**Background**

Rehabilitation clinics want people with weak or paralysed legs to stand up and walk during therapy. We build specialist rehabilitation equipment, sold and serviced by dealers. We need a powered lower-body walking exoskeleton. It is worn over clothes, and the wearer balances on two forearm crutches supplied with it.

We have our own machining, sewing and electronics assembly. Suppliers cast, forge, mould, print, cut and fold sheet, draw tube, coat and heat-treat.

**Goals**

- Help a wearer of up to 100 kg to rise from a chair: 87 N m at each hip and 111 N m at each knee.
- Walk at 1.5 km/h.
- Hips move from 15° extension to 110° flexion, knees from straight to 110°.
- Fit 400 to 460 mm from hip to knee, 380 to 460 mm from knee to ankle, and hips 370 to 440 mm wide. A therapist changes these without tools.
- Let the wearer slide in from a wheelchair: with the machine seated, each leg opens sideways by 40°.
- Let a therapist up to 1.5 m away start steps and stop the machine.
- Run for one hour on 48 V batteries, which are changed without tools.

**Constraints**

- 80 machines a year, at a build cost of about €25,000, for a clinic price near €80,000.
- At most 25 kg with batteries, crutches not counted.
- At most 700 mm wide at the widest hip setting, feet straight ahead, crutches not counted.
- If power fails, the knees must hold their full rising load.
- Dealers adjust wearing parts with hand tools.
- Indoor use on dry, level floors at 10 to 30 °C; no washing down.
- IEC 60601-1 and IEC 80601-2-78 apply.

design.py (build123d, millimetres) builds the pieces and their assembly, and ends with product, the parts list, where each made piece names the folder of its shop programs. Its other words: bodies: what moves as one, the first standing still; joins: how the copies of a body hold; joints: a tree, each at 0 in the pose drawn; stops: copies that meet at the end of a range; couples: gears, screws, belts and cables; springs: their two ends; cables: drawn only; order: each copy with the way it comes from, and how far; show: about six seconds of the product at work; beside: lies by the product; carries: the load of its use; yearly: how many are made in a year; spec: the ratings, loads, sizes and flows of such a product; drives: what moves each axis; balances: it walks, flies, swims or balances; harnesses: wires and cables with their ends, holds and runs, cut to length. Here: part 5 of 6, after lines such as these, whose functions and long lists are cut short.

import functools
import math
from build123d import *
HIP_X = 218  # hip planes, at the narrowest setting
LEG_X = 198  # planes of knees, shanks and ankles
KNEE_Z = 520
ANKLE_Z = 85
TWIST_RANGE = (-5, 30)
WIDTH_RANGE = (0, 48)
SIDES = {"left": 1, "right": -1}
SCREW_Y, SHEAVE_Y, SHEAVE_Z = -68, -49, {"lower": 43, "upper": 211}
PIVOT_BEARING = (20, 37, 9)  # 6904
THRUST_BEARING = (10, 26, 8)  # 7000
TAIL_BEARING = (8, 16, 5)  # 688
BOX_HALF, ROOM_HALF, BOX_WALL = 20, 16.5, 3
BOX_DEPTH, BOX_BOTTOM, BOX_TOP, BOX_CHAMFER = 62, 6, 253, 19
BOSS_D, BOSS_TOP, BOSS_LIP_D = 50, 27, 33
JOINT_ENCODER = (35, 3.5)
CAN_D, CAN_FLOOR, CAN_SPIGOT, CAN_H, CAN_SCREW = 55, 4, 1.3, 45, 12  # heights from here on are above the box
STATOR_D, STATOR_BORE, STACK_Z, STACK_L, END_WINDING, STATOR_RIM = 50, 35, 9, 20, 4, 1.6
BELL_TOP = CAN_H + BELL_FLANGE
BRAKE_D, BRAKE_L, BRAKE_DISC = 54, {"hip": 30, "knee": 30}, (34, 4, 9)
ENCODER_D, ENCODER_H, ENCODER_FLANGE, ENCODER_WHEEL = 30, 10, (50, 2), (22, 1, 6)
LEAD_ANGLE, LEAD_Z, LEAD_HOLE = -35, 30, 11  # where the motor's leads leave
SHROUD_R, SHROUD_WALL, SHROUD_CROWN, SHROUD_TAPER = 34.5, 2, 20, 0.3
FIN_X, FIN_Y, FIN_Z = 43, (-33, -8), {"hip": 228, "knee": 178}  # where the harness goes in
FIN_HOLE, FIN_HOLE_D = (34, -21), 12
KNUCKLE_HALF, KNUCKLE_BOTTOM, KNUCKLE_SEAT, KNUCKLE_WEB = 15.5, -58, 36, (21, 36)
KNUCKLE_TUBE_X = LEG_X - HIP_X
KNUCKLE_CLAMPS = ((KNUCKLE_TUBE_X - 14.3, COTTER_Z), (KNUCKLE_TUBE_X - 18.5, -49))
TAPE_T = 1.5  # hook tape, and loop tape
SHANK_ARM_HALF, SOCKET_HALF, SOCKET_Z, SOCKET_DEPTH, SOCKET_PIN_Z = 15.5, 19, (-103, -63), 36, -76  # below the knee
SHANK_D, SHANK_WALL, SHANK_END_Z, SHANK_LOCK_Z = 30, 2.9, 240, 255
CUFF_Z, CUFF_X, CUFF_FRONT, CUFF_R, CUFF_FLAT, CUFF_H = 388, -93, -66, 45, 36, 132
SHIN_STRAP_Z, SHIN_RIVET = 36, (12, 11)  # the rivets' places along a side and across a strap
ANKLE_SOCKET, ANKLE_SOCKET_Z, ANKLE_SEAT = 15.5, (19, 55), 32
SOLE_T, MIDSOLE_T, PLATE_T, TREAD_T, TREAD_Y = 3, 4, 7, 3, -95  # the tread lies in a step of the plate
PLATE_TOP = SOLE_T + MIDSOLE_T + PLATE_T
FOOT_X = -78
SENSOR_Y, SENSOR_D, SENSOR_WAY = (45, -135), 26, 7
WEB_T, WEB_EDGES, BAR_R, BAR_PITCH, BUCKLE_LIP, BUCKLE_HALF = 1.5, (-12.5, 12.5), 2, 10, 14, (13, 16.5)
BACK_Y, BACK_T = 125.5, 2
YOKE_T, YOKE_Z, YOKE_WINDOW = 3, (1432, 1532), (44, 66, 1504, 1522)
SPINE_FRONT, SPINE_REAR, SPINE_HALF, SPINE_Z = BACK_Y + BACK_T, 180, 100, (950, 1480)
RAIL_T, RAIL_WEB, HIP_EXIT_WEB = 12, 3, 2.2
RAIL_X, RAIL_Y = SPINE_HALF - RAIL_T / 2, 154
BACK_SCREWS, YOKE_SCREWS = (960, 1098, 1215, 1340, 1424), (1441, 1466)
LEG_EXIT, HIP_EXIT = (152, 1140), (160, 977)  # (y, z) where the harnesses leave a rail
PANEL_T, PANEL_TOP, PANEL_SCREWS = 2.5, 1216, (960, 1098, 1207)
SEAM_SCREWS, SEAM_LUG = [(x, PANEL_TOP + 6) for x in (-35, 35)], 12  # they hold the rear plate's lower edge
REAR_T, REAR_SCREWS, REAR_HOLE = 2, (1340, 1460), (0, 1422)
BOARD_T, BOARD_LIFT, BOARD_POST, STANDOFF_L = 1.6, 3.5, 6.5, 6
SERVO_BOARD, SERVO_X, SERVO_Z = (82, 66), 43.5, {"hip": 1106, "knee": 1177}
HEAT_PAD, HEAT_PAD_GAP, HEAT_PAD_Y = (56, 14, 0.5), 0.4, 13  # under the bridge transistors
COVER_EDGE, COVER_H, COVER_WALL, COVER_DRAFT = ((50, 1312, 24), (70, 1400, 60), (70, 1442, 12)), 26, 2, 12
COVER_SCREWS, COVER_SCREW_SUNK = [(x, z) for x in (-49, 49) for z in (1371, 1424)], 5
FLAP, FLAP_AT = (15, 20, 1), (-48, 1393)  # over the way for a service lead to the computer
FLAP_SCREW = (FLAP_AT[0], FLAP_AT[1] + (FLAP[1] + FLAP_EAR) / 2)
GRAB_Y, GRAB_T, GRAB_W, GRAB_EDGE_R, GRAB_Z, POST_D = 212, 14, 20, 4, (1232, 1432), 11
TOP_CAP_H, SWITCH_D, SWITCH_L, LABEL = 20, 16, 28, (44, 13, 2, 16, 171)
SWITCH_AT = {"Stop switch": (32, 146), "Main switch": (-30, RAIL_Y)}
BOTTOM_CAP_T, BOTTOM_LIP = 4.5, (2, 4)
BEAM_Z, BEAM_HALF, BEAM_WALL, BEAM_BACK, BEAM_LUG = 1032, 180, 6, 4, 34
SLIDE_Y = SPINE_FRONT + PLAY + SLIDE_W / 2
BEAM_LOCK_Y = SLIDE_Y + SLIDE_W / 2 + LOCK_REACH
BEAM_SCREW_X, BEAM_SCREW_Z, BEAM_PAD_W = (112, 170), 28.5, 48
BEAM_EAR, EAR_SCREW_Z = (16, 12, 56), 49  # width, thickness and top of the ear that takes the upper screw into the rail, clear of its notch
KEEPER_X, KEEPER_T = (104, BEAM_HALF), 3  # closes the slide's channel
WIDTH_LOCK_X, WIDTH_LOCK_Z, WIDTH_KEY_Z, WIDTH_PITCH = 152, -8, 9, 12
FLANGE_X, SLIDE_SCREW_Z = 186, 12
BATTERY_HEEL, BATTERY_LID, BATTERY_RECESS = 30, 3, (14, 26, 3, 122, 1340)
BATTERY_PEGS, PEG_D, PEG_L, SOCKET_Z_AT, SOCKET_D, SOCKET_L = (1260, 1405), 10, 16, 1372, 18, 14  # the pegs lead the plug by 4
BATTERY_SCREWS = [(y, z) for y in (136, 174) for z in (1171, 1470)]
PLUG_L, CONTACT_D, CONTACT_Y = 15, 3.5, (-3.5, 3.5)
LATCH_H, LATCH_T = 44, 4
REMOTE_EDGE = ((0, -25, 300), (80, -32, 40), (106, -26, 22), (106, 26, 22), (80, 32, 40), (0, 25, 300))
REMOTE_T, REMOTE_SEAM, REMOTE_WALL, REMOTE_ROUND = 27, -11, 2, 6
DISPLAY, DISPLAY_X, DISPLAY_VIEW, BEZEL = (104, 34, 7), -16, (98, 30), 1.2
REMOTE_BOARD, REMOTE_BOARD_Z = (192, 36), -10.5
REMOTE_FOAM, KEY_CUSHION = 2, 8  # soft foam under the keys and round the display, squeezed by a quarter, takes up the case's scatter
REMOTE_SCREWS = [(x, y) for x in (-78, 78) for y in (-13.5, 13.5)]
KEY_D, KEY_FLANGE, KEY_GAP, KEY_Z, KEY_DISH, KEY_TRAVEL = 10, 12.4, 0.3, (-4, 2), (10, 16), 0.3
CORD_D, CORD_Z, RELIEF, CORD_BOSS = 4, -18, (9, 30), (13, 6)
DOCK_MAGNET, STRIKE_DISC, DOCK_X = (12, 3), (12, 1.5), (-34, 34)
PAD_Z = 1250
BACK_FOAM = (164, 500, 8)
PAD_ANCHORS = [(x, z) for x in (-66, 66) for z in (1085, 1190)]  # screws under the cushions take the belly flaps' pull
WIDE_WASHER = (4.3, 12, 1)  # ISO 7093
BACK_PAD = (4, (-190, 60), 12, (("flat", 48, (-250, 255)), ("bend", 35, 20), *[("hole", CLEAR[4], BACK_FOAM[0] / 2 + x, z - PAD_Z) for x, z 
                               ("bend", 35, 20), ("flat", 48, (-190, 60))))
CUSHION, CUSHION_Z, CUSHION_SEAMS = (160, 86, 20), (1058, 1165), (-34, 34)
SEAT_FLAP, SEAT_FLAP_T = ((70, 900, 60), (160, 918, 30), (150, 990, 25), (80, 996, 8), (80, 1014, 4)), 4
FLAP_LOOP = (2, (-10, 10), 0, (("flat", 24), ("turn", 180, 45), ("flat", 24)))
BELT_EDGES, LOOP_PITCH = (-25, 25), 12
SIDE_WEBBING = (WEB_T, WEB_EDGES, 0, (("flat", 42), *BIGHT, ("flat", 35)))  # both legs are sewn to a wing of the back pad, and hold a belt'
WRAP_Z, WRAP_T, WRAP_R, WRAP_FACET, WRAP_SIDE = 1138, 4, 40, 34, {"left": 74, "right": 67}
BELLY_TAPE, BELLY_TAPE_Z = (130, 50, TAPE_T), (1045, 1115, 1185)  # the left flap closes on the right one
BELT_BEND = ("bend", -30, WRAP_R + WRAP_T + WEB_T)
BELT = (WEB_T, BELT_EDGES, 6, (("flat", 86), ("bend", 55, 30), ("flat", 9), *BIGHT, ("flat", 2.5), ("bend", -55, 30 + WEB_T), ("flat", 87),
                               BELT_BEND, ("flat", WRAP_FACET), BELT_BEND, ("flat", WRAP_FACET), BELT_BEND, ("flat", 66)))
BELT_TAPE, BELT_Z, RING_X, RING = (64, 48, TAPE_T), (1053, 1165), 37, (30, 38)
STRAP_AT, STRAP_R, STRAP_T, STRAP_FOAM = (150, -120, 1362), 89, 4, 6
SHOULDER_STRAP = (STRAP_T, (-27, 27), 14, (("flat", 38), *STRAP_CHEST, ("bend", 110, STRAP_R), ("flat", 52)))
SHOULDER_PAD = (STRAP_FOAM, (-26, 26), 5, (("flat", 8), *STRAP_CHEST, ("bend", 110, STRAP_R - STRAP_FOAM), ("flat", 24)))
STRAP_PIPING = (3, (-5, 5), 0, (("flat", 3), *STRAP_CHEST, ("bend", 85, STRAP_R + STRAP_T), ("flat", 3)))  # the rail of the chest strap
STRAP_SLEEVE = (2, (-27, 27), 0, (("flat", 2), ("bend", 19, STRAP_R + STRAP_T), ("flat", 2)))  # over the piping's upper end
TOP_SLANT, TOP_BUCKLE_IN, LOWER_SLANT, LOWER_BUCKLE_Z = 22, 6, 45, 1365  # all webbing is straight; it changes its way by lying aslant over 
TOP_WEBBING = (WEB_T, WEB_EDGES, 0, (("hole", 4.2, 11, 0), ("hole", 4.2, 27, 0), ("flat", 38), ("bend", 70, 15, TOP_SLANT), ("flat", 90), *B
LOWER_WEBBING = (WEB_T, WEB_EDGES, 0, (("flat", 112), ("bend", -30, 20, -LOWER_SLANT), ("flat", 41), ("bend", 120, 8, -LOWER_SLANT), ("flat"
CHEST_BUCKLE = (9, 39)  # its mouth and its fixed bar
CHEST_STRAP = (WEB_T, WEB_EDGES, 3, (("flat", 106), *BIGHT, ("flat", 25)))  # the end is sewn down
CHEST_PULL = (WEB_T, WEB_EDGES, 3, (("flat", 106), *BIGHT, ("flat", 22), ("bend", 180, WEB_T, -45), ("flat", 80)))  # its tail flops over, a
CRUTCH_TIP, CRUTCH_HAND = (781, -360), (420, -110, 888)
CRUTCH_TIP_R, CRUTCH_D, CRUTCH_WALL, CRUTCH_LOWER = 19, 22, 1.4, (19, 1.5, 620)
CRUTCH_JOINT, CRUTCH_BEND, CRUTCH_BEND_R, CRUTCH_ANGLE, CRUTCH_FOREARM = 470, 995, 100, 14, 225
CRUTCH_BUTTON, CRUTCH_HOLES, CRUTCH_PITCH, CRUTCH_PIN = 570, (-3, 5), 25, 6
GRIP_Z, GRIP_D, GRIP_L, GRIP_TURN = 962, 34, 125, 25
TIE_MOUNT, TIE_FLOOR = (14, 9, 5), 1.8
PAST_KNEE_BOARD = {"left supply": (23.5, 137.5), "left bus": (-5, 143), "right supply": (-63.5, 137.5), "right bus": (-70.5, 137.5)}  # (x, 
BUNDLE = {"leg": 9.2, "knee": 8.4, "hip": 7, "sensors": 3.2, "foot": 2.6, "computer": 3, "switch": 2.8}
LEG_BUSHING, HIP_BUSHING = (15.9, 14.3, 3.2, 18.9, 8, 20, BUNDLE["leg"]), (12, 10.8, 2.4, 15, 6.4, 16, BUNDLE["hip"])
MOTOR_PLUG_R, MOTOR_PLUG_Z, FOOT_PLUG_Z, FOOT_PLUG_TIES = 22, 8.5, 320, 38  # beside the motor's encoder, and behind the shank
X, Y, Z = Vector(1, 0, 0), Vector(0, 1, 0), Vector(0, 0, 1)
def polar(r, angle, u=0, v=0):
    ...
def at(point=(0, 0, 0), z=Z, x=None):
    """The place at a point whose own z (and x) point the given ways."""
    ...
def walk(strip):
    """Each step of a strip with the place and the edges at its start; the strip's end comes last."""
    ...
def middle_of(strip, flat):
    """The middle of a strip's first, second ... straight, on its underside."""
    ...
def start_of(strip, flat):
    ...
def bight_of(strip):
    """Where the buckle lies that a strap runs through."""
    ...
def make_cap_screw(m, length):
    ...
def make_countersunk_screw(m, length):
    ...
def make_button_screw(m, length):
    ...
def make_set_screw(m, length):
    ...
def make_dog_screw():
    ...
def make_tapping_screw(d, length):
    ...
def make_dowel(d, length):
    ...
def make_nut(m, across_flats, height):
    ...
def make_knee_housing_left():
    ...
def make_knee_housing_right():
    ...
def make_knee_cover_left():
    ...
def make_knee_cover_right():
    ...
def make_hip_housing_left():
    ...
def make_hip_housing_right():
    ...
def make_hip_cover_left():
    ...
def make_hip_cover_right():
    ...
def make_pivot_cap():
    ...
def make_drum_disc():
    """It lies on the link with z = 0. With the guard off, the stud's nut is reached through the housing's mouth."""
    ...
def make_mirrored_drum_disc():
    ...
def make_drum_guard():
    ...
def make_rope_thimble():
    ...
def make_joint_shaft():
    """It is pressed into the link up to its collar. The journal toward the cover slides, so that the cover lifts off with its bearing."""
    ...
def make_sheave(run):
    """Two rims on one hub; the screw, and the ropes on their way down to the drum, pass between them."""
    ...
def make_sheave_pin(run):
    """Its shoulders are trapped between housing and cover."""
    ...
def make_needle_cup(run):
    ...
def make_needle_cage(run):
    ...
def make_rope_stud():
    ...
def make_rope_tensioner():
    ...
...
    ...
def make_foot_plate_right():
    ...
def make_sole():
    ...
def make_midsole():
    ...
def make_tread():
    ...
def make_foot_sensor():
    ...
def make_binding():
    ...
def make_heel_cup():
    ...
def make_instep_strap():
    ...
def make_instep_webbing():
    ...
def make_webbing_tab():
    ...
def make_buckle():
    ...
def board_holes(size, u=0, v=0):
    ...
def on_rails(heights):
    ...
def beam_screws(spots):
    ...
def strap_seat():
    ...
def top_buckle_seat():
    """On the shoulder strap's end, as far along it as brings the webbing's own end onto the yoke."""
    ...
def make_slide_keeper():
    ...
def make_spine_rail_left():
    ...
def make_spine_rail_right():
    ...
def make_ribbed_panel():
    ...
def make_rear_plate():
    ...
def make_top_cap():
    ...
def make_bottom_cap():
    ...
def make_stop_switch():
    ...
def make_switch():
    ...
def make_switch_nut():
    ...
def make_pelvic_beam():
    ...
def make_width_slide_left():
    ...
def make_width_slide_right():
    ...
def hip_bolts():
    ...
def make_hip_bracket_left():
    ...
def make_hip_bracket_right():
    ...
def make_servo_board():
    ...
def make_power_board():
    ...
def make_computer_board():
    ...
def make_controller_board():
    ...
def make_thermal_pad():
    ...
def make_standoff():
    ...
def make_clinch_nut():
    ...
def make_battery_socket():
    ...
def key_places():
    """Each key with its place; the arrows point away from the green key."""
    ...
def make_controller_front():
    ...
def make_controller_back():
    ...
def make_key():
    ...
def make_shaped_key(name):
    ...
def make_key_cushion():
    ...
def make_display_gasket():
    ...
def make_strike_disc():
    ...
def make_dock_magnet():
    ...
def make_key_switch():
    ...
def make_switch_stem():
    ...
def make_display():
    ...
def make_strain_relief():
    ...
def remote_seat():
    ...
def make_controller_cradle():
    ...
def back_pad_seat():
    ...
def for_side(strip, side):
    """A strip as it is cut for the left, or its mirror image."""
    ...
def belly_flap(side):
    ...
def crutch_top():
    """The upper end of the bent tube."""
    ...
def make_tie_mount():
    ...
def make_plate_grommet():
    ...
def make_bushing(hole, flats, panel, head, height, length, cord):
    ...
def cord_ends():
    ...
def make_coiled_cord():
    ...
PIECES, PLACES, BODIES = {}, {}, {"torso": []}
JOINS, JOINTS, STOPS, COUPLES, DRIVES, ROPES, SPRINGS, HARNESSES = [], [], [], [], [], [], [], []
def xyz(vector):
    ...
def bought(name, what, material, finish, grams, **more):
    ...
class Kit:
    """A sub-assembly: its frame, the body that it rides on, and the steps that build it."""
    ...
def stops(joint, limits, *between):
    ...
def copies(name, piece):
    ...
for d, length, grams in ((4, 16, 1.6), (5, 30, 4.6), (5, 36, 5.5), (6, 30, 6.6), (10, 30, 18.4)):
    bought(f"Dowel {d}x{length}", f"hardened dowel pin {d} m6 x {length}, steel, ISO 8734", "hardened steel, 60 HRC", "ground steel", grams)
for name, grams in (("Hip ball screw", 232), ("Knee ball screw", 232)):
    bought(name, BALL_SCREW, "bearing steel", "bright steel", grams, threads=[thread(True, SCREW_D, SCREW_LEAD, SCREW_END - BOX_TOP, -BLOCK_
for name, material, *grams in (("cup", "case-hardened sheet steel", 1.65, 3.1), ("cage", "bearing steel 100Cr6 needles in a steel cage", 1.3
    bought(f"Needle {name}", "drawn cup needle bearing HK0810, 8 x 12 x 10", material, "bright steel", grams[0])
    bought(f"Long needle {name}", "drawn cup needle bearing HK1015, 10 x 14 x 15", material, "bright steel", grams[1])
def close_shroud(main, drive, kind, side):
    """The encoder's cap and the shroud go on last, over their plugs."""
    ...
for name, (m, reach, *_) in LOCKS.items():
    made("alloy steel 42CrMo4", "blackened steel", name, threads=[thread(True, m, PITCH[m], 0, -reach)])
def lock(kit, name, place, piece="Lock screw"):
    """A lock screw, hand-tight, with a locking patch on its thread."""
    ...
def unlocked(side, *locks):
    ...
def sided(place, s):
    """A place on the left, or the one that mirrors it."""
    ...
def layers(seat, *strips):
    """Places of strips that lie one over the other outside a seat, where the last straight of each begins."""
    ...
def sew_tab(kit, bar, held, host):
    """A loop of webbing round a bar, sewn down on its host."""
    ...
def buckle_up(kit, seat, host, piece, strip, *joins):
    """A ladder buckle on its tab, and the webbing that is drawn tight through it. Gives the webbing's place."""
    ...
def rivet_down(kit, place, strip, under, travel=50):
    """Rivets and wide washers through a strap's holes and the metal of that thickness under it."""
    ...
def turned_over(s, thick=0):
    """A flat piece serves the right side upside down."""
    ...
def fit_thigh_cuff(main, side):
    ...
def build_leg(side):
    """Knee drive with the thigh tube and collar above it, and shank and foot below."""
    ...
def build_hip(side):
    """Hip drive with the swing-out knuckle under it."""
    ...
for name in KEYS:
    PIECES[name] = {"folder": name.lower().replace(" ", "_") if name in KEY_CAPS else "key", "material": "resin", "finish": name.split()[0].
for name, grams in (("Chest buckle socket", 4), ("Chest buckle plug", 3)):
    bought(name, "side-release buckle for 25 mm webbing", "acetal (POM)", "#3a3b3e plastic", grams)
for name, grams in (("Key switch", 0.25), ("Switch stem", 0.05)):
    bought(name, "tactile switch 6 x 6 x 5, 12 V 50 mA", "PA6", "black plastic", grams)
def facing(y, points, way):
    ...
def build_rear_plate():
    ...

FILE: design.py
def build_spine(kit):
    """The open backpack with its boards."""
    panel, seat = kit.put("Ribbed panel"), SPINE_REAR - BOARD_LIFT
    for side, s in SIDES.items():
        rail = kit.put(f"Spine rail {side}", way=-Y)
        dock = at((s * (SPINE_HALF - RAIL_WEB), RAIL_Y, SOCKET_Z_AT), X * -s, Z)
        kit.copy[f"{side} socket"] = kit.put("Battery socket", dock, join=(rail, "glue"))
        kit.put("Battery pin", *[dock * Pos(0, y, -1) for y in CONTACT_Y], along_with=True)
        for name, spot in (("leg", LEG_EXIT), ("hip", HIP_EXIT)):
            kit.copy[f"{side} {name} bushing"] = kit.put(f"{name.title()} bushing", at((s * SPINE_HALF, *spot), X * s, Y), join=(rail, "snap"))
        for kind, z in SERVO_Z.items():
            kit.put("Thermal pad", at((s * SERVO_X, seat + HEAT_PAD_GAP, z + HEAT_PAD_Y), -Y), join=(panel, "glue"))
            kit.copy[f"{side} {kind} servo"] = kit.put("Servo board", at((s * SERVO_X, seat, z), -Y))
            kit.put("Button screw M3x6", *facing(seat - BOARD_T, board_holes(SERVO_BOARD, s * SERVO_X, z), -Y))
    kit.put("Button screw M4x10", *facing(SPINE_REAR + PANEL_T, on_rails(PANEL_SCREWS), Y))
    kit.put("Pelvic beam", way=-Y)
    for size, z in (("M5x35", -BEAM_SCREW_Z), ("M5x16", EAR_SCREW_Z)):
        kit.put(f"Cap screw {size}", *facing(SPINE_FRONT + 6, on_rails([BEAM_Z + z]), -Y))
    kit.put("Slide keeper", *[Pos(0, SPINE_FRONT, BEAM_Z) * turned_over(s) for s in SIDES.values()], way=-Y)
    kit.put("Button screw M5x12", *facing(SPINE_FRONT - KEEPER_T, beam_screws(BEAM_SCREW_X), -Y))
    kit.fit(build_rear_plate(), Y)
    kit.put("Button screw M4x10", *facing(SPINE_REAR + REAR_T, on_rails(REAR_SCREWS[1:]), Y))
    kit.put("Button screw M3x6", *facing(SPINE_REAR + REAR_T, SEAM_SCREWS, Y))
    cap, top = Kit("top cap", Location(), "torso"), SPINE_Z[1] + TOP_CAP_H
    cap.put("Top cap")
    for name, spot in SWITCH_AT.items():
        cap.put(name, Pos(*spot, top))
        cap.put("Switch nut", at((*spot, top - 2.5), -Z))
    kit.fit(cap, Z)
    kit.put("Cap screw M4x12", *[Pos(s * RAIL_X, RAIL_Y, SPINE_Z[1] + 4.5) for s in (-1, 1)])


def fit_hip(main, side):
    """A hip drive on its bracket, slid into the pelvic beam."""
    s, body = SIDES[side], f"{side} pelvis"
    hip, hinge = build_hip(side)
    arm = Kit(f"{side} hip bracket", Location(), body)
    arm.put(f"Hip bracket {side}")
    slide = arm.put(f"Width slide {side}", Pos(0, SLIDE_Y, BEAM_Z), way=X * -s)
    arm.put("Countersunk screw M8x25", *[at((s * (HIP_X - BOX_HALF), SLIDE_Y, BEAM_Z + z), X * s) for z in (-SLIDE_SCREW_Z, SLIDE_SCREW_Z)])
    upright = hip.within(Location(), body)
    upright.fit(arm, X * -s)
    upright.put("Cap screw M6x20", *[at((s * (FLANGE_X + 5), *p), X * -s) for p in hip_bolts()])
    main.fit(hip, X * s, 130)
    key = main.put("Button screw M5x16", at((s * WIDTH_LOCK_X, BEAM_LOCK_Y, BEAM_Z + WIDTH_KEY_Z), Y))
    pin = lock(main, f"{side} width lock", at((s * WIDTH_LOCK_X, BEAM_LOCK_Y, BEAM_Z + WIDTH_LOCK_Z), Y))
    main.joint(f"{side} hip width", "slide", "torso", body, (s * WIDTH_LOCK_X, SLIDE_Y, BEAM_Z), X * s, WIDTH_RANGE, after=unlocked(side, "width"), holds_by=[pin, slide])
    stops(f"{side} hip width", WIDTH_RANGE, key, slide)
    return hip, hinge


def fit_leg(main, hinge, side):
    """The thigh tube goes up into the knuckle, and is clamped at the wearer's toe angle."""
    s, leg, kit = SIDES[side], build_leg(side), main.within(hinge.frame, hinge.body)
    main.fit(leg, -Z, 45)
    kit.put("Cap screw M6x30", *[at((x, s * KNUCKLE_HALF, z), Y * s) for x, z in KNUCKLE_CLAMPS])
    kit.joint(f"{side} thigh rotation", "hinge", kit.body, f"{side} upper thigh", (KNUCKLE_TUBE_X, 0, KNUCKLE_BOTTOM), Z * s, TWIST_RANGE, holds_by=[hinge.copy[f"Swing knuckle {side}"], leg.copy["Thigh tube"]])
    stops(f"{side} thigh rotation", TWIST_RANGE, hinge.copy["Dowel 4x16"], leg.copy["Thigh collar"])
    return leg


def build_controller():
    kit = Kit("controller", remote_seat(), "torso")
    front = kit.put("Controller front")
    kit.put("Display gasket", Pos(DISPLAY_X, 0, -REMOTE_WALL - REMOTE_FOAM), way=-Z, join=(front, "glue"))
    keys = {f"key {k}": key for k, key in enumerate(key_places(), 1)}
    for body, (name, place) in keys.items():
        key = kit.put(name, place, way=-Z, body=body)
        kit.put("Key cushion", place * Pos(0, 0, KEY_Z[0] - REMOTE_FOAM), way=-Z, body=body, join=(key, "glue"))
    board = Kit("controller board", kit.frame, "torso")
    board.put("Controller board", Pos(0, 0, REMOTE_BOARD_Z - BOARD_T))
    board.put("Display", Pos(DISPLAY_X, 0, REMOTE_BOARD_Z), join=(board.copy["Controller board"], "solder"))
    for body, (_, place) in keys.items():
        p = tuple(place.position)[:2]
        switch = board.put("Key switch", Pos(*p, REMOTE_BOARD_Z), join=(board.copy["Controller board"], "solder"))
        stem = board.put("Switch stem", Pos(*p, REMOTE_BOARD_Z), body=body, along_with=True)
        kit.joint(body, "slide", "torso", body, (*p, KEY_Z[0]), -Z, (0, KEY_TRAVEL), holds_by=[switch, stem])  # no setting is kept: the switch's dome returns the key
    kit.fit(board, -Z)
    shell = Kit("controller back", kit.frame, "torso")
    back = shell.put("Controller back")
    kit.copy["strikes"] = [shell.put("Strike disc", Pos(x, 0, -REMOTE_T), way=-Z, join=(back, "glue")) for x in DOCK_X]
    kit.fit(shell, -Z)
    kit.put("Strain relief", at((-REMOTE_EDGE[2][0], 0, CORD_Z), -X), join=(back, "glue"))
    kit.put("Coiled cord", kit.frame.inverse(), along_with=True)
    kit.put("Cord stop", kit.frame.inverse() * cord_ends()[1], along_with=True)
    kit.put("Tapping screw 2.9x9.5", *[at((*p, REMOTE_BOARD_Z - BOARD_T - 2), -Z) for p in REMOTE_SCREWS])
    return kit


def build_battery(side):
    s, kit = SIDES[side], Kit(f"{side} battery", Location(), "torso")
    lid = kit.put(f"Battery lid {side}")
    kit.put("Cell block", at((s * (SPINE_HALF + BATTERY_LID), RAIL_Y, 0), Z, X * s), way=X * s, join=(lid, "glue"))
    plug = at((s * (SPINE_HALF + BATTERY_LID), RAIL_Y, SOCKET_Z_AT), X * -s, Z)
    kit.put("Battery plug", plug, along_with=True, join=(kit.copy["Cell block"], "glue"))  # it comes potted to the block, on leads that aren't drawn
    kit.put("Battery contact", *[plug * Pos(0, y, 0) for y in CONTACT_Y], along_with=True)
    kit.put(f"Battery case {side}", way=X * s, travel=80)
    kit.put("Lid screw", *[at((s * SPINE_HALF, *p), X * -s) for p in BATTERY_SCREWS])
    return kit

def close_spine(kit):
    outside = SPINE_REAR + REAR_T
    kit.fit(build_controller(), remote_seat().z_axis.direction, 70)
    JOINS.extend([*pair, "magnet"] for pair in zip(kit.copy["strikes"], kit.copy["dock"]))
    cover = kit.put("Rear cover", way=Y)
    kit.put("Service flap", *facing(outside + COVER_H, [FLAP_AT], Y), join=(cover, "snap"))
    kit.put("Tapping screw 2.9x9.5", *facing(outside + COVER_H, [FLAP_SCREW], Y))
    kit.put("Cap screw M3x25", *facing(outside + COVER_H - COVER_SCREW_SUNK, COVER_SCREWS, Y))
    back = Kit("back plate", Location(), "torso")
    back.put("Pad standoff", *facing(SPINE_FRONT, PAD_ANCHORS, -Y), way=Y, join=(back.put("Back plate"), "press"))
    kit.fit(back, -Y, 40)
    kit.put("Shoulder yoke", way=-Y)
    kit.put("Button screw M4x10", *facing(BACK_Y, on_rails(BACK_SCREWS), -Y), *facing(SPINE_FRONT - YOKE_T, on_rails(YOKE_SCREWS), -Y))
    kit.put("Bottom cap", way=-Z, travel=20)
    kit.put("Countersunk screw M4x12", *[at((s * RAIL_X, RAIL_Y, SPINE_Z[0] - BOTTOM_CAP_T), -Z) for s in (-1, 1)])
    for side, s in SIDES.items():
        kit.fit(build_battery(side), X * s, 25)
        latch = at((s * RAIL_X, outside + LATCH_T, REAR_SCREWS[0]), Y)
        kit.put("Thumb screw sleeve", latch, travel=16, join=(f"Battery lid {side}-1", "glue"))
        kit.put("Thumb screw", latch, along_with=True)
    kit.put("Grab post", *facing(outside, on_rails(GRAB_Z), Y))
    kit.put("Grab frame", way=Y)
    kit.put("Cap screw M5x50", *facing(GRAB_Y + GRAB_T - 6, on_rails(GRAB_Z), Y), travel=60)


def fit_textiles(kit):
    foam = kit.put("Back foam", at((0, BACK_Y, PAD_Z), -Y), join=(kit.copy["Back plate"], "glue"))  # on adhesive hook tape
    back = kit.put("Back pad", back_pad_seat(), way=-Y, join=(foam, "glue"))
    face = BACK_Y - BACK_FOAM[2] - BACK_PAD[0]
    kit.put("Wide washer", *facing(face, PAD_ANCHORS, -Y))
    kit.put("Button screw M4x10", *facing(face - WIDE_WASHER[2], PAD_ANCHORS, -Y))
    kit.put("Cushion", *[at((0, face, z), -Y) for z in CUSHION_Z], join=(back, "glue"))  # on hook tape
    flap = kit.put("Seat flap", at((0, face, 0), -Y), join=(back, "sew"))
    kit.put("Flap loop", at((-FLAP_LOOP[3][1][2], face - SEAT_FLAP_T, SEAT_FLAP[2][1]), -Y, -Z), join=(flap, "sew"))
    wing = back_pad_seat() * start_of(BACK_PAD, 2) * Pos(0, 0, -WEB_T)
    loop = wing * bight_of(SIDE_WEBBING)
    belt = loop * Pos(LOOP_PITCH, 0, 0) * Rot(0, 0, 180) * bight_of(BELT).inverse()
    waist, ribs = belt.position.X - WEB_T, next(belt * place for step, place, _ in walk(BELT) if step == BELT_BEND).position.Y
    wrap, chest = at((waist, ribs + WRAP_SIDE["left"], WRAP_Z), -X, -Y), strap_seat() * middle_of(SHOULDER_STRAP, 2)
    for side, s in reversed(SIDES.items()):
        flap = kit.put(f"Belly flap {side}", sided(wrap, s), way=-Y)
        for z in BELT_Z:
            level = Pos(0, 0, z - PAD_Z)
            eye = kit.put("Belt loop", sided(level * loop, s), travel=8)
            kit.weave("Side webbing", sided(level * wing, s), (back, "sew"), (eye, "sew"))
            kit.copy[side, z] = kit.weave("Belt", sided(level * belt, s), (flap, "sew"))
        strap = kit.put(f"Shoulder strap {side}", sided(strap_seat(), s), way=Z)
        kit.put(f"Shoulder pad {side}", sided(strap_seat() * Pos(SHOULDER_STRAP[3][0][1] - SHOULDER_PAD[3][0][1], 0, STRAP_T), s), way=Y - Z, join=(strap, "glue"))
        kit.put(f"Strap piping {side}", sided(strap_seat() * Pos(SHOULDER_STRAP[3][0][1] - STRAP_PIPING[3][0][1], 0, -STRAP_PIPING[0]), s), way=Z - Y, join=(strap, "sew"))
        sleeve_end = strap_seat() * start_of(SHOULDER_STRAP, -1) * Pos(0, 0, STRAP_R + STRAP_T) * Rot(0, 2.5, 0) * Pos(0, 0, -STRAP_R - STRAP_T)
        kit.put("Strap sleeve", *layers(sided(sleeve_end, s), STRAP_SLEEVE), way=Z, join=(strap, "sew"))
        top = for_side(TOP_WEBBING, side)
        rivet_down(kit, buckle_up(kit, sided(top_buckle_seat(), s), strap, f"Top webbing {side}", top), top, YOKE_T, 20)
        low = at((0, STRAP_AT[1] - WEB_T, LOWER_BUCKLE_Z), -Y, -X) * Rot(0, 0, -LOWER_SLANT)
        low = Pos(waist + WEB_T - (low * bight_of(LOWER_WEBBING).inverse()).position.X, 0, 0) * low
        buckle_up(kit, sided(low, s), strap, f"Lower webbing {side}", for_side(LOWER_WEBBING, side), (flap, "sew"))
    front = (wrap * middle_of(belly_flap("left"), -1)).position.Y
    for tape, side, y in (("hook", "right", front + WRAP_T + 2 * TAPE_T), ("loop", "left", front + WRAP_T + TAPE_T)):
        kit.put(f"Belly {tape} tape", *[at((0, y, z), -Y) for z in BELLY_TAPE_Z], way=Z, travel=220, join=(kit.copy[f"Belly flap {side}"], "sew"))
    for side, s in SIDES.items():
        for z in BELT_Z:
            kit.put("Belt hook tape", at((s * RING_X, front, z), -Y), way=Z, travel=60, join=(kit.copy[side, z], "sew"))
            bar = at((s * RING_X, front - TAPE_T - 2 * WEB_T, z), -Y, X * -s)
            sew_tab(kit, bar, kit.put("Pull ring", bar), kit.copy[side, z])
    seat = at((-CHEST_BUCKLE[1] / 2, STRAP_AT[1] - WEB_T, chest.position.Z), -Y, X)
    kit.put("Chest buckle plug", seat)
    socket = kit.put("Chest buckle socket", seat, along_with=True)
    kit.weave("Chest pull strap", seat * bight_of(CHEST_PULL).inverse(), (kit.copy["Shoulder strap right"], "sew"))
    kit.weave("Chest strap", sided(seat, -1) * bight_of(CHEST_STRAP).inverse(), (kit.copy["Shoulder strap left"], "sew"), (socket, "sew"))


def build_crutch(side):
    s = SIDES[side]
    tip, hand = Vector(*CRUTCH_TIP, CRUTCH_TIP_R), Vector(CRUTCH_HAND)
    ahead = Vector(*polar(1, 270 - GRIP_TURN))
    lean = sided(at(tip, hand - tip, (hand - tip).cross(ahead)), s)
    kit = Kit(f"{side} crutch", lean * Rot(0, 0, 90 - 90 * s), "torso")
    first = len(BODIES["torso"])
    tube = kit.put("Crutch tube")
    grip = kit.put("Grip core", Pos(0, 0, GRIP_Z), way=-Z, travel=530, join=(tube, "glue"))
    kit.put("Rivet 4x28", at((CRUTCH_D / 2 + 3, 0, GRIP_Z), X), join=(grip, "stake"))
    kit.put("Crutch grip", Pos(0, 0, GRIP_Z), way=-Y, travel=90, join=(grip, "glue"))
    cuff = kit.put("Crutch cuff", crutch_top(), join=(tube, "glue"))
    kit.put("Rivet 4x28", crutch_top() * at((CRUTCH_D / 2 + 3, 0, -15), X), join=(cuff, "stake"))
    collar = kit.put("Crutch collar", Pos(0, 0, CRUTCH_JOINT), way=-Z, join=(tube, "press"))
    leg = kit.put("Crutch leg", way=-Z, travel=180, join=(collar, "press"))
    kit.put("Crutch tip", way=-Z, join=(leg, "press"))
    kit.put("Crutch clip", at((0, 0, CRUTCH_BUTTON), Z, X * s), way=X * s, join=(tube, "clamp"))
    kit.put("Crutch pin", at((0, 0, CRUTCH_BUTTON), X * s), along_with=True, join=(kit.copy["Crutch clip"], "press"))  # moulded into the clip
    return kit, BODIES["torso"][first:]


# ---- Wiring
CORD = "coiled cord 6x0.08, 4 mm, 2 m drawn out, with moulded strain relief and stop"
bought("Coiled cord", CORD, "TPU", "black rubber", 55)
bought("Strain relief", CORD, "TPU", "black rubber", 2)
bought("Cord stop", CORD, "TPU", "black rubber", 0.3)
bought("Tie mount", "saddle cable tie mount for an M3 screw", "PA6", "black plastic", 0.5)
bought("Plate grommet", "slit cable grommet for a 12 mm hole, cable 3 mm", "rubber EPDM", "black rubber", 1)
for name, (hole, flats, *_, cord), grams in (("Leg bushing", LEG_BUSHING, 3), ("Hip bushing", HIP_BUSHING, 1.4)):
    bought(name, f"strain relief bushing, hole {hole} x {flats}, round cord {cord}", "PA6", "black plastic", grams)
MOTOR_ENCODER = (("+5V", "red"), ("GND", "black"), ("ENC_SELECT", "white"), ("ENC_CLOCK", "green"), ("ENC_DATA", "yellow"))
ANGLE_ENCODER = (("+5V", "pink"), ("GND", "grey"), ("CLOCK", "blue"), ("ANGLE", "violet"))
FOOT_SENSORS = (("+3V3", "orange"), ("HEEL", "brown"), ("TOE", "turquoise"))
PHASES = (("U", "brown"), ("V", "black"), ("W", "grey"))
BRAKE_COIL = (("BRAKE_FEED", "red"), ("BRAKE", "blue"))
CAN_BUS = (("GND", "black"), ("CANH", "yellow"), ("CANL", "green"))
CORD_CORES = (("+5V", "red"), *CAN_BUS, ("HALT", "orange"), ("REARM", "blue"))
FREE_LENGTHS = {  # between the ends and holds of each harness, in the order of its runs
    "left knee supply": (95,),
    "left knee bus": (105,),
    "left hip supply": (150,),
    "left hip bus": (170,),
    "right knee supply": (100,),
    "right knee bus": (130,),
    "right hip supply": (155,),
    "right hip bus": (195,),
    "left battery": (85,),
    "right battery": (85,),
    "stop switch": (95, 110),
    "main switch": (95, 105),
    "computer": (85, 75, 18),
    "cord at controller board": (95,),
    "cord at computer board": (25,),
}
for side, at_boards in (("left", (60, 75, 28, 55, 95)), ("right", (65, 28, 75, 75, 115))):
    FREE_LENGTHS |= {
        f"{side} hip": (65, 45, 75, 115, 210, 8.5, 120, 120, 40),
        f"{side} leg": (*at_boards, 18.5, 264, 290, 590, 22, 110, 170, 165, 85, 80, 100, 78, 190, 98, 15),
        f"{side} foot": (15, 245, 105, 112, 45, 140),
        f"{side} hip motor": (75,),
        f"{side} knee motor": (75,),
        f"{side} hip brake": (45,),
        f"{side} knee brake": (45,),
    }


def tie_mount(kit, seat, size="M3x5"):
    mount = kit.put("Tie mount", seat)
    kit.put(f"Button screw {size}", seat * Pos(0, 0, TIE_FLOOR))
    return mount


class Harness:
    def __init__(self, name, after):
        self.name, self.lengths = name, iter(FREE_LENGTHS.get(name, ()))
        self.ends, self.holds, self.runs, self.wires, self.cables = {}, {}, [], [], []
        HARNESSES.append({"name": name, "after": after, "ends": self.ends, "holds": self.holds, "runs": self.runs, "wires": self.wires, "cables": self.cables})

    def plugs(self, board, keyed=None, **refs):
        self.ends |= {name: {"board": board, "ref": ref, **({"keyed": keyed} if keyed else {"fitted_in_place": True})} for name, ref in refs.items()}

    def lead(self, name, copy, point, out, row, by="lead", **more):
        self.ends[name] = {"on": copy, "by": by, "at": xyz(point), "out": xyz(out), "row": xyz(row), **more}

    def inline(self, name, other, by, body, point, out, row, **more):
        """A plug pair between this harness, which leaves it toward out, and another."""
        for harness, mate, way, words in ((self, other, 1, {}), (other, self, -1, more)):
            harness.ends[name] = {"by": by, "mates": f"{mate.name}.{name}", "body": body, "at": xyz(point), "out": xyz(Vector(out) * way), "row": xyz(row), **words}

    def jacket_end(self, name, body, point, along):
        self.ends[name] = {"by": "strip", "body": body, "at": xyz(point), "along": xyz(along)}

    def hold(self, name, point, along, **by):
        self.holds[name] = {**by, "at": xyz(point), "along": xyz(along)}

    def tie(self, name, mount, bundle):
        piece, _, number = mount.rpartition("-")
        place = PLACES[piece][int(number) - 1] * Pos(0, 0, TIE_MOUNT[2] + BUNDLE[bundle] / 2)
        self.hold(name, place.position, place.x_axis.direction, tie=mount)

    def run(self, *stations, **more):
        via = []
        for station in stations[:-1]:
            via += [station, next(self.lengths, 0)] if isinstance(station, str) else [xyz(station)]
        self.runs.append({"via": [*via, stations[-1]], **more})

    def wire(self, nets, start, end, size="AWG28 PTFE", amps=0.1, first=1, last=1):
        """Wires between pins that follow each other, from pin first of one end and pin last of the other."""
        self.wires += [[net, f"{start}.{first + k}", f"{end}.{last + k}", f"{size} {colour}", amps] for k, (net, colour) in enumerate(nets)]

    def cable(self, nets, start, end, d):
        cores = [[net, str(k), str(k), colour, 0.1] for k, (net, colour) in enumerate(nets, 1)]
        self.cables.append({"kind": f"{len(nets)}x0.08 screened robot cable", "d": d, "from": start, "to": end, "cores": cores})


def wire_motor(harness, drive, kind, side, after):
    """From the end of the jacket in the shroud's fin, up between can and shroud. The motor's and the brake's own leads end in plugs."""
    out, gap, top = SIDES[side], (CAN_D / 2 + SHROUD_R - SHROUD_WALL) / 2, BELL_TOP + BRAKE_L[kind]

    def by_can(r, angle, z):
        x, y = polar(r, angle, 0, SCREW_Y)
        return Vector(drive.point(out * x, y, BOX_TOP + z))

    def on_can(r, angle, z):
        """A point, the way outward from it, and the way round."""
        return by_can(r, angle, z), *[by_can(1, a, 0) - by_can(0, 0, 0) for a in (angle, angle + 90)]

    def in_fin(x, y, z):
        return Vector(drive.point(out * x, SCREW_Y + y, FIN_Z[kind] + z))

    harness.jacket_end("fin", drive.body, in_fin(29 if kind == "knee" else FIN_HOLE[0], FIN_HOLE[1], 10), drive.way(Z))
    motor, far = Harness(f"{side} {kind} motor", drive.copy["Motor encoder"]), -180 - LEAD_ANGLE
    place, outward, onward = on_can(MOTOR_PLUG_R, -90, top + MOTOR_PLUG_Z)
    motor.lead("winding", drive.copy["Motor winding"], *on_can(STATOR_D / 2 - STATOR_RIM - 0.6, far, LEAD_Z + 1.2))
    harness.inline("motor", motor, "MR30", drive.body, place, onward, outward, fitted_in_place=True)
    harness.ends["motor"]["after"] = after
    motor.run("winding", by_can(gap, far, LEAD_Z + 9), by_can(gap, far, top), "motor", cover="sleeve")
    motor.wire(PHASES, "winding", "motor", "AWG18 PTFE", 6)
    harness.run("fin", *[by_can(gap, LEAD_ANGLE, z) for z in (-2, 12, top)], "motor")
    harness.wire(PHASES, "drive", "motor", "AWG18 PTFE", 6)
    harness.lead("encoder", drive.copy["Motor encoder"], *on_can(ENCODER_D / 2, LEAD_ANGLE + 25, top + 6), "PicoBlade 5", after=after)
    harness.run("fin", *[by_can(gap, LEAD_ANGLE + 16, z) for z in (-2, 12, top - 1)], "encoder")
    harness.wire(MOTOR_ENCODER, "counts", "rail")
    harness.wire(MOTOR_ENCODER, "fin", "encoder")
    if BRAKE_L[kind]:
        brake, angle = Harness(f"{side} {kind} brake", drive.copy["Motor encoder"]), LEAD_ANGLE - 18
        brake.lead("coil", drive.copy["Brake body"], *on_can(BRAKE_D / 2, angle, BELL_TOP + 8))
        place, _, onward = on_can(gap, angle, 14)
        harness.inline("brake", brake, "PicoBlade 2", drive.body, place, drive.way(-Z), onward)
        brake.run("coil", by_can(gap, angle, BELL_TOP), "brake")
        brake.wire(BRAKE_COIL, "coil", "brake", "AWG26 PTFE", 0.2)
        harness.run("fin", by_can(gap, LEAD_ANGLE - 7, -2), "brake")
        harness.wire(BRAKE_COIL, "release", "brake", "AWG26 PTFE", 0.2)


def wire_hip(main, hip, side, after):
    s, harness = SIDES[side], Harness(f"{side} hip", hip.copy["inner"])
    y, z = HIP_EXIT
    harness.plugs(main.copy[f"{side} hip servo"], drive="J3", counts="J4", release="J6")
    harness.jacket_end("rail", "torso", (s * SERVO_X, 165, 1052), Z)
    harness.hold("bushing", (s * (SPINE_HALF - RAIL_WEB / 2), y, z), X, by=main.copy[f"{side} hip bushing"])
    harness.hold("shroud", hip.point(s * FIN_HOLE[0], SCREW_Y + FIN_HOLE[1], FIN_Z["hip"] + 1.5), hip.way(Z), by=hip.copy["inner"])
    harness.run("rail", (s * SERVO_X, 150, 1080), "drive")
    harness.run("rail", (s * SERVO_X - 10, 160, 1070), "counts")
    harness.run("rail", (s * SERVO_X + 12, 150, 1080), "release")
    harness.run("rail", (s * 46, 166, 1010), "bushing", (s * 160, 172, 1003), (s * 178, 198, 1052), "shroud", "fin", cover="braid")
    wire_motor(harness, hip, "hip", side, after)
    harness.cable(MOTOR_ENCODER, "rail", "fin", 4)


def by_leg(side, x, y, z):
    return SIDES[side] * (LEG_X + x), y, z


def wire_foot(leg, side):
    """The sensors' lead is laid before the sole is glued on, and ends in a plug behind the shank."""
    harness, beside, thin = Harness(f"{side} foot", leg.copy["toe"]), functools.partial(by_leg, side), BUNDLE["foot"] / 2
    level = PLATE_TOP - PLATE_T - thin
    harness.hold("calf", beside(0, SHANK_D / 2 + thin, FOOT_PLUG_Z - FOOT_PLUG_TIES), Z, tie=leg.copy["Upper shank"], after=f"@{side} foot")
    harness.hold("ankle", beside(ANKLE_SOCKET + thin, 9, ANKLE_Z + ANKLE_SOCKET_Z[0] + 10), Z, tie=leg.copy["Ankle body"], after=f"@{side} foot")
    harness.tie("fork", leg.copy["foot tie"], "foot")
    harness.hold("arch", beside(FOOT_X + 20, 0, level), X, by="glue", on=leg.copy[f"Foot plate {side}"])
    for name, y in zip(("heel", "toe"), SENSOR_Y):
        toward = -math.copysign(1, y)
        harness.lead(name, leg.copy[name], beside(FOOT_X, y + toward * SENSOR_D / 2, level - 1), Y * toward, X, pitch=2.54)
    harness.run("foot", "calf", beside(16, 40, 255), beside(20, 78, 200), beside(20, 40, 150), "ankle", beside(28, 18, 70), "fork", beside(23, 12, level), beside(16, 1, level),
                "arch", cover="sleeve")
    harness.run("arch", "heel")
    harness.run("arch", beside(FOOT_X, -20, level - 1), "toe")
    harness.wire(FOOT_SENSORS[:2], "foot", "heel")
    harness.wire(FOOT_SENSORS[:1], "heel", "toe")
    harness.wire(FOOT_SENSORS[2:], "foot", "toe", first=3, last=2)
    return harness


def wire_leg(main, hip, leg, side, after):
    """Round the front of the hip, down the thigh in a loop that takes up its length, and on to the foot's plug."""
    s, harness, beside = SIDES[side], Harness(f"{side} leg", after), functools.partial(by_leg, side)
    harness.plugs(main.copy[f"{side} knee servo"], drive="J3", counts="J4", sensors="J5", release="J6")
    harness.plugs(main.copy[f"{side} hip servo"], hip_angle="J5")
    harness.jacket_end("rail", "torso", (s * 80, *LEG_EXIT), X)
    harness.hold("bushing", (s * (SPINE_HALF - RAIL_WEB / 2), *LEG_EXIT), X, by=main.copy[f"{side} leg bushing"])
    harness.tie("hip", hip.copy["ties"][0], "leg")
    harness.tie("collar", leg.copy["collar tie"], "knee")
    for name, mount, bundle in zip(("thigh", "cover", "knee"), leg.copy["ties"], ("knee", "sensors", "sensors")):
        harness.tie(name, mount, bundle)
    thin = BUNDLE["foot"] / 2
    harness.hold("shank", beside(SOCKET_HALF + thin, 0, CUFF_Z + SHIN_STRAP_Z), Z, tie=leg.copy["Shank head"])
    harness.hold("calf", beside(0, SHANK_D / 2 + thin, FOOT_PLUG_Z + FOOT_PLUG_TIES), Z, tie=leg.copy["Upper shank"])
    harness.inline("foot", wire_foot(leg, side), "M5 3", f"{side} shank", beside(0, SHANK_D / 2 + 3.7, FOOT_PLUG_Z), Z, X)
    for name, drive, out in (("hip_encoder", hip, -s), ("knee_encoder", leg, s)):
        harness.lead(name, drive.copy["Joint encoder"], drive.point(out * (BOSS_TOP + JOINT_ENCODER[1] / 2), 0, JOINT_ENCODER[0] / 2), drive.way(Z), drive.way(Y), "JST SH 4")
    for plug in ("drive", "counts", "sensors", "release"):
        harness.run("rail", plug)
    harness.run("rail", (s * 58, 146, 1120), (s * SERVO_X + 22, 143, 1095), "hip_angle")
    harness.run("rail", "bushing", beside(-30, 155, 1140), beside(30, 128, 1115), "hip", beside(52, 10, 1030), beside(52, -36, 990), beside(50, -40, 910), "collar",
                beside(42, -22, 700), beside(40, -28, 570), beside(40, -68, 500), beside(38, -112, 560), "thigh", "fin", cover="braid")
    harness.run("hip", "hip_encoder")
    wire_motor(harness, leg, "knee", side, after)
    harness.run("fin", beside(26, -84, KNEE_Z + 198), beside(23, -80.5, KNEE_Z + 180), "cover", "knee", cover="sleeve")
    harness.run("knee", "knee_encoder", cover="sleeve")
    harness.run("knee", beside(32, 22, KNEE_Z + 35), beside(34, 33, KNEE_Z - 10), beside(26, 18, KNEE_Z - 50), "shank", beside(24, 14, CUFF_Z + 12), beside(14, 20, CUFF_Z - 14), "calf", "foot", cover="sleeve")
    harness.cable(MOTOR_ENCODER + ANGLE_ENCODER + FOOT_SENSORS, "rail", "fin", 5.3)
    harness.cable(ANGLE_ENCODER, "hip_angle", "hip_encoder", 3)
    harness.wire(ANGLE_ENCODER + FOOT_SENSORS, "sensors", "rail", last=6)
    harness.wire(ANGLE_ENCODER, "fin", "knee_encoder", first=6)
    harness.wire(FOOT_SENSORS, "fin", "foot", first=10)


def wire_backpack(main, after):
    power, alike = main.copy["Power board"], "any outlet serves any drive"  # like plugs aren't keyed apart, as swapping them does no harm
    for k, (side, kind) in enumerate((("left", "knee"), ("left", "hip"), ("right", "knee"), ("right", "hip"))):
        for name, outlet, inlet, nets, size, amps in (("supply", 3, "J1", (("GND", "black"), (f"DRIVE{k + 1}>+48V", "red")), "AWG16 silicone", 6),
                                                      ("bus", 7, "J2", (("AUX", "red"), *CAN_BUS, ("ENABLE", "white")), "AWG26 silicone", 0.1)):
            harness = Harness(f"{side} {kind} {name}", after)
            harness.plugs(power, alike, outlet=f"J{outlet + k}")
            harness.plugs(main.copy[f"{side} {kind} servo"], alike, inlet=inlet)
            harness.run("outlet", *[(*PAST_KNEE_BOARD[f"{side} {name}"], z) for z in (1225, 1150) if kind == "hip"], "inlet", cover="twisted")
            harness.wire(nets, "outlet", "inlet", size, amps)
    for k, (side, s) in enumerate(SIDES.items(), 1):
        harness = Harness(f"{side} battery", after)
        harness.plugs(power, "either inlet serves either battery", inlet=f"J{k}")
        harness.lead("socket", main.copy[f"{side} socket"], (s * (SPINE_HALF - RAIL_WEB - SOCKET_L), RAIL_Y, SOCKET_Z_AT), X * -s, Y, "solder", pitch=7)
        harness.run("socket", "inlet")
        harness.wire((("GND", "black"), (f"BAT{k}", "red")), "socket", "inlet", "AWG14 silicone", 15)
    for name, ref, nets in (("Stop switch", "J12", ("+12V", "COIL")), ("Main switch", "J13", ("STANDBY", "AUX"))):
        harness = Harness(name.lower(), after)
        harness.plugs(power, "by its family", plug=ref)
        harness.lead("switch", main.copy[name], (*SWITCH_AT[name], SPINE_Z[1] + TOP_CAP_H - SWITCH_L), -Z, X, "solder", pitch=6)
        harness.tie("plate", main.copy[f"{name.lower()} tie"], "switch")
        harness.run("switch", "plate", "plug", cover="twisted")
        harness.wire(tuple(zip(nets, ("red", "orange"))), "switch", "plug", "AWG24", 0.4)
    harness, (x, z) = Harness("computer", after), REAR_HOLE
    harness.plugs(power, outlet="J11")
    harness.plugs(main.copy["Computer board"], inlet="J1")
    harness.hold("grommet", (x, SPINE_REAR + REAR_T / 2, z), Y, by=main.copy["Plate grommet"])
    harness.tie("plate", main.copy["computer tie"], "computer")
    harness.run("outlet", "plate", "grommet", "inlet", cover="twisted")
    harness.wire((*CORD_CORES, ("ALIVE", "white"), ("CHOPPER", "violet")), "outlet", "inlet", amps=0.3)
    for name, ref, place in zip(("Controller board", "Computer board"), ("J1", "J2"), cord_ends()):
        harness = Harness(f"cord at {name.lower()}", "@controller board" if name == "Controller board" else "@controller")
        harness.plugs(main.copy[name], plug=ref)
        harness.lead("cord", main.copy["Coiled cord"], place.position, place.z_axis.direction, place.x_axis.direction, pitch=0.8)
        harness.run("cord", "plug")
        harness.wire(CORD_CORES, "cord", "plug")


# ---- The whole robot, in the order of its assembly
MAIN, HIPS, LEGS, CRUTCHES = Kit("robot", Location(), "torso"), {}, {}, []
build_spine(MAIN)
for side in SIDES:
    HIPS[side], knuckle = fit_hip(MAIN, side)
    LEGS[side] = fit_leg(MAIN, knuckle, side)
OPEN = MAIN.steps[-1]["put"][-1]  # the harnesses are laid while shrouds and backpack are still open
for side in SIDES:
    close_shroud(MAIN, HIPS[side], "hip", side)
    close_shroud(MAIN, LEGS[side], "knee", side)
    fit_thigh_cuff(MAIN, side)
close_spine(MAIN)
fit_textiles(MAIN)
wire_backpack(MAIN, OPEN)
for side in SIDES:
    wire_hip(MAIN, HIPS[side], side, OPEN)
    wire_leg(MAIN, HIPS[side], LEGS[side], side, OPEN)
    crutch, parts = build_crutch(side)
    MAIN.fit(crutch, X * SIDES[side])
    CRUTCHES += parts


def stride(hips, knees, seconds, **more):
    pose = {f"{side} {joint}": angle for joint, angles in (("hip", hips), ("knee", knees)) for side, angle in zip(SIDES, angles)}
    return {"move": pose | more, "seconds": seconds}


if __name__ == "__main__":
    assembly = Compound(children=[
        *copies("Ribbed panel", make_ribbed_panel()),  # Ribbed panel
        *copies("Spine rail left", make_spine_rail_left()),  # Spine rail left
        *copies("Battery socket", make_battery_socket()),  # Battery socket
        *copies("Leg bushing", make_bushing(*LEG_BUSHING)),  # Leg bushing
        *copies("Hip bushing", make_bushing(*HIP_BUSHING)),  # Hip bushing
        *copies("Thermal pad", make_thermal_pad()),  # Thermal pad
        *copies("Servo board", make_servo_board()),  # Servo board
        *copies("Button screw M3x6", make_button_screw(3, 6)),  # Button screw M3x6
        *copies("Spine rail right", make_spine_rail_right()),  # Spine rail right
        *copies("Button screw M4x10", make_button_screw(4, 10)),  # Button screw M4x10
        *copies("Pelvic beam", make_pelvic_beam()),  # Pelvic beam
        *copies("Cap screw M5x35", make_cap_screw(5, 35)),  # Cap screw M5x35
        *copies("Cap screw M5x16", make_cap_screw(5, 16)),  # Cap screw M5x16
        *copies("Slide keeper", make_slide_keeper()),  # Slide keeper
        *copies("Button screw M5x12", make_button_screw(5, 12)),  # Button screw M5x12
        *copies("Rear plate", make_rear_plate()),  # Rear plate
        *copies("Clinch nut", make_clinch_nut()),  # Clinch nut
        *copies("Standoff", make_standoff()),  # Standoff
        *copies("Power board", make_power_board()),  # Power board
        *copies("Computer board", make_computer_board()),  # Computer board
        *copies("Tie mount", make_tie_mount()),  # Tie mount
        *copies("Plate grommet", make_plate_grommet()),  # Plate grommet
        *copies("Controller cradle", make_controller_cradle()),  # Controller cradle
        *copies("Dock magnet", make_dock_magnet()),  # Dock magnet
        *copies("Tapping screw 2.9x9.5", make_tapping_screw(2.9, 9.5)),  # Tapping screw 2.9x9.5
        *copies("Top cap", make_top_cap()),  # Top cap
        *copies("Bottom cap", make_bottom_cap()),  # Bottom cap
        *copies("Stop switch", make_stop_switch()),  # Stop switch
        *copies("Switch nut", make_switch_nut()),  # Switch nut
        *copies("Main switch", make_switch()),  # Main switch
        *copies("Cap screw M4x12", make_cap_screw(4, 12)),  # Cap screw M4x12
        *copies("Hip housing left", make_hip_housing_left()),  # Hip housing left
        *copies("Pivot bearing outer ring", make_outer_ring(*PIVOT_BEARING)),  # Pivot bearing outer ring
        *copies("Pivot bearing inner ring", make_inner_ring(*PIVOT_BEARING)),  # Pivot bearing inner ring
        *copies("Sheave pin", make_sheave_pin("lower")),  # Sheave pin
        *copies("Twin sheave pin", make_sheave_pin("upper")),  # Twin sheave pin
        *copies("Sheave", make_sheave("lower")),  # Sheave
        *copies("Twin sheave", make_sheave("upper")),  # Twin sheave
        *copies("Needle cup", make_needle_cup("lower")),  # Needle cup
        *copies("Long needle cup", make_needle_cup("upper")),  # Long needle cup
        *copies("Needle cage", make_needle_cage("lower")),  # Needle cage
        *copies("Long needle cage", make_needle_cage("upper")),  # Long needle cage
        *copies("Screw buffer", make_screw_buffer()),  # Screw buffer
        *copies("Thrust block", make_thrust_block()),  # Thrust block
        *copies("Thrust bearing outer ring", make_outer_ring(*THRUST_BEARING)),  # Thrust bearing outer ring
        *copies("Thrust bearing inner ring", make_inner_ring(*THRUST_BEARING)),  # Thrust bearing inner ring
        *copies("Hip ball screw", make_ball_screw("hip")),  # Hip ball screw
        *copies("Ball nut", make_ball_nut()),  # Ball nut
        *copies("Lock nut", make_nut(10, 16, 5)),  # Lock nut
        *copies("Thrust shim", make_thrust_shim()),  # Thrust shim
        *copies("Motor can", make_motor_can()),  # Motor can
        *copies("Countersunk screw M4x12", make_countersunk_screw(4, 12)),  # Countersunk screw M4x12
        *copies("Countersunk screw M4x10", make_countersunk_screw(4, 10)),  # Countersunk screw M4x10
        *copies("Rotor hub", make_rotor_hub()),  # Rotor hub
        *copies("Set screw M3x10", make_set_screw(3, 10)),  # Set screw M3x10
        *copies("Motor rotor", make_motor_rotor()),  # Motor rotor
        *copies("Motor stator", make_motor_stator()),  # Motor stator
        *copies("Motor winding", make_motor_winding()),  # Motor winding
        *copies("End bell", make_end_bell()),  # End bell
        *copies("Tail bearing outer ring", make_outer_ring(*TAIL_BEARING)),  # Tail bearing outer ring
        *copies("Tail bearing inner ring", make_inner_ring(*TAIL_BEARING)),  # Tail bearing inner ring
        *copies("Button screw M3x8", make_button_screw(3, 8)),  # Button screw M3x8
        *copies("Encoder wheel", make_encoder_wheel()),  # Encoder wheel
        *copies("Motor encoder", make_motor_encoder()),  # Motor encoder
        *copies("Carriage", make_carriage()),  # Carriage
        *copies("Guide bush", make_guide_bush()),  # Guide bush
        *copies("Rope stud", make_rope_stud()),  # Rope stud
        *copies("Rope ferrule", make_rope_ferrule()),  # Rope ferrule
        *copies("Stud nut", make_stud_nut()),  # Stud nut
        *copies("Guide rod", make_guide_rod()),  # Guide rod
        *copies("Stop pad", make_stop_pad()),  # Stop pad
        *copies("Stop post", make_stop_post()),  # Stop post
        *copies("Rod block", make_rod_block()),  # Rod block
        *copies("Hip link", make_hip_link()),  # Hip link
        *copies("Joint shaft", make_joint_shaft()),  # Joint shaft
        *copies("Encoder magnet", make_encoder_magnet()),  # Encoder magnet
        *copies("Dowel 6x30", make_dowel(6, 30)),  # Dowel 6x30
        *copies("Drum disc", make_drum_disc()),  # Drum disc
        *copies("Mirrored drum disc", make_mirrored_drum_disc()),  # Mirrored drum disc
        *copies("Rope thimble", make_rope_thimble()),  # Rope thimble
        *copies("Rope tensioner", make_rope_tensioner()),  # Rope tensioner
        *copies("Drum guard", make_drum_guard()),  # Drum guard
        *copies("Countersunk screw M3x12", make_countersunk_screw(3, 12)),  # Countersunk screw M3x12
        *copies("Button screw M4x12", make_button_screw(4, 12)),  # Button screw M4x12
        *copies("Hip cover left", make_hip_cover_left()),  # Hip cover left
        *copies("Pivot cap", make_pivot_cap()),  # Pivot cap
        *copies("Joint encoder", make_joint_encoder()),  # Joint encoder
        *copies("Button screw M3x5", make_button_screw(3, 5)),  # Button screw M3x5
        *copies("Hip pad", make_hip_pad()),  # Hip pad
        *copies("Swing knuckle left", make_swing_knuckle_left()),  # Swing knuckle left
        *copies("Swing knuckle right", make_swing_knuckle_right()),  # Swing knuckle right
        *copies("Swing lock screw", make_lock_screw("Swing lock screw")),  # Swing lock screw
        *copies("Dowel 10x30", make_dowel(10, 30)),  # Dowel 10x30
        *copies("Dowel 5x30", make_dowel(5, 30)),  # Dowel 5x30
        *copies("Dowel 4x16", make_dowel(4, 16)),  # Dowel 4x16
        *copies("Lock screw", make_lock_screw("Lock screw")),  # Lock screw
        *copies("Hip bracket left", make_hip_bracket_left()),  # Hip bracket left

        *copies("Width slide left", make_width_slide_left()),  # Width slide left
        *copies("Countersunk screw M8x25", make_countersunk_screw(8, 25)),  # Countersunk screw M8x25
        *copies("Cap screw M6x20", make_cap_screw(6, 20)),  # Cap screw M6x20
        *copies("Button screw M5x16", make_button_screw(5, 16)),  # Button screw M5x16
        *copies("Thigh sleeve", make_thigh_sleeve()),  # Thigh sleeve
        *copies("Thigh tube", make_thigh_tube()),  # Thigh tube
        *copies("Set screw M5x6", make_set_screw(5, 6)),  # Set screw M5x6
        *copies("Knee housing left", make_knee_housing_left()),  # Knee housing left
        *copies("Knee ball screw", make_ball_screw("knee")),  # Knee ball screw
        *copies("Brake body", make_brake_body()),  # Brake body
        *copies("Brake disc", make_brake_disc()),  # Brake disc
        *copies("Cap screw M3x40", make_cap_screw(3, 40)),  # Cap screw M3x40
        *copies("Shank head", make_shank_head()),  # Shank head
        *copies("Knee cover left", make_knee_cover_left()),  # Knee cover left
        *copies("Upper shank", make_upper_shank()),  # Upper shank
        *copies("Cuff arm", make_cuff_arm()),  # Cuff arm
        *copies("Shin shell", make_shin_shell()),  # Shin shell
        *copies("Shin pad", make_shin_pad()),  # Shin pad
        *copies("Shin strap", make_shin_strap()),  # Shin strap
        *copies("Shin hook tape", make_shin_hook_tape()),  # Shin hook tape
        *copies("Shin loop tape", make_shin_loop_tape()),  # Shin loop tape
        *copies("Dog screw", make_dog_screw()),  # Dog screw
        *copies("Cap screw M5x20", make_cap_screw(5, 20)),  # Cap screw M5x20
        *copies("Shank collar", make_shank_collar()),  # Shank collar
        *copies("Ankle fork", make_ankle_fork()),  # Ankle fork
        *copies("Foot plate left", make_foot_plate_left()),  # Foot plate left
        *copies("Countersunk screw M5x20", make_countersunk_screw(5, 20)),  # Countersunk screw M5x20
        *copies("Midsole", make_midsole()),  # Midsole
        *copies("Foot sensor", make_foot_sensor()),  # Foot sensor
        *copies("Sole", make_sole()),  # Sole
        *copies("Tread", make_tread()),  # Tread
        *copies("Binding", make_binding()),  # Binding
        *copies("Button screw M4x8", make_button_screw(4, 8)),  # Button screw M4x8
        *copies("Heel cup", make_heel_cup()),  # Heel cup
        *copies("Instep strap", make_instep_strap()),  # Instep strap
        *copies("Instep webbing", make_instep_webbing()),  # Instep webbing
        *copies("Webbing tab", make_webbing_tab()),  # Webbing tab
        *copies("Rivet 4x4.5", make_rivet(4, 4.5)),  # Rivet 4x4.5
        *copies("Rivet 4x5.5", make_rivet(4, 5.5)),  # Rivet 4x5.5
        *copies("Rivet 4x6", make_rivet(4, 6)),  # Rivet 4x6
        *copies("Rivet 4x7.5", make_rivet(4, 7.5)),  # Rivet 4x7.5
        *copies("Buckle", make_buckle()),  # Buckle
        *copies("Ankle body", make_ankle_body()),  # Ankle body
        *copies("Ankle bush", make_ankle_bush()),  # Ankle bush
        *copies("Spring adjuster", make_spring_adjuster()),  # Spring adjuster
        *copies("Spring cap", make_spring_cap()),  # Spring cap
        *copies("Adjuster nut", make_nut(8, 13, 4)),  # Adjuster nut
        *copies("Ankle spring", make_ankle_spring()),  # Ankle spring
        *copies("Thumb wheel", make_thumb_wheel()),  # Thumb wheel
        *copies("Lower shank", make_lower_shank()),  # Lower shank
        *copies("Dowel 5x36", make_dowel(5, 36)),  # Dowel 5x36
        *copies("Button screw M5x10", make_button_screw(5, 10)),  # Button screw M5x10
        *copies("Thigh collar", make_thigh_collar()),  # Thigh collar
        *copies("Cap screw M6x30", make_cap_screw(6, 30)),  # Cap screw M6x30
        *copies("Hip housing right", make_hip_housing_right()),  # Hip housing right
        *copies("Hip cover right", make_hip_cover_right()),  # Hip cover right
        *copies("Hip bracket right", make_hip_bracket_right()),  # Hip bracket right
        *copies("Width slide right", make_width_slide_right()),  # Width slide right
        *copies("Knee housing right", make_knee_housing_right()),  # Knee housing right
        *copies("Knee cover right", make_knee_cover_right()),  # Knee cover right
        *copies("Foot plate right", make_foot_plate_right()),  # Foot plate right
        *copies("Hip inner shroud left", make_hip_inner_shroud_left()),  # Hip inner shroud left
        *copies("Button screw M3x10", make_button_screw(3, 10)),  # Button screw M3x10
        *copies("Hip outer shroud left", make_hip_outer_shroud_left()),  # Hip outer shroud left
        *copies("Knee outer shroud left", make_knee_outer_shroud_left()),  # Knee outer shroud left
        *copies("Knee inner shroud left", make_knee_inner_shroud_left()),  # Knee inner shroud left
        *copies("Thigh bracket", make_thigh_bracket()),  # Thigh bracket
        *copies("Thigh shell", make_thigh_shell()),  # Thigh shell
        *copies("Thigh pad", make_thigh_pad()),  # Thigh pad
        *copies("Thigh strap", make_thigh_strap()),  # Thigh strap
        *copies("Thigh tongue", make_thigh_tongue()),  # Thigh tongue
        *copies("Thigh hook tape", make_thigh_hook_tape()),  # Thigh hook tape
        *copies("Thigh loop tape", make_thigh_loop_tape()),  # Thigh loop tape
        *copies("Rivet 5x14", make_rivet(5, 14)),  # Rivet 5x14
        *copies("Rivet 4x9", make_rivet(4, 9)),  # Rivet 4x9
        *copies("Rivet 4x11", make_rivet(4, 11)),  # Rivet 4x11
        *copies("Countersunk screw M6x20", make_countersunk_screw(6, 20)),  # Countersunk screw M6x20
        *copies("Hip inner shroud right", make_hip_inner_shroud_right()),  # Hip inner shroud right
        *copies("Hip outer shroud right", make_hip_outer_shroud_right()),  # Hip outer shroud right
        *copies("Knee outer shroud right", make_knee_outer_shroud_right()),  # Knee outer shroud right
        *copies("Knee inner shroud right", make_knee_inner_shroud_right()),  # Knee inner shroud right
        *copies("Controller front", make_controller_front()),  # Controller front
        *copies("Grey arrow", make_shaped_key("Grey arrow")),  # Grey arrow
        *copies("Grey key", make_key()),  # Grey key
        *copies("Orange arrow", make_shaped_key("Orange arrow")),  # Orange arrow
        *copies("Green key", make_shaped_key("Green key")),  # Green key
        *copies("Yellow key", make_key()),  # Yellow key
        *copies("Controller board", make_controller_board()),  # Controller board
        *copies("Display", make_display()),  # Display
        *copies("Display gasket", make_display_gasket()),  # Display gasket
        *copies("Key cushion", make_key_cushion()),  # Key cushion
        *copies("Key switch", make_key_switch()),  # Key switch
        *copies("Switch stem", make_switch_stem()),  # Switch stem
        *copies("Controller back", make_controller_back()),  # Controller back
        *copies("Strike disc", make_strike_disc()),  # Strike disc
        *copies("Strain relief", make_strain_relief()),  # Strain relief
        *copies("Coiled cord", make_coiled_cord()),  # Coiled cord
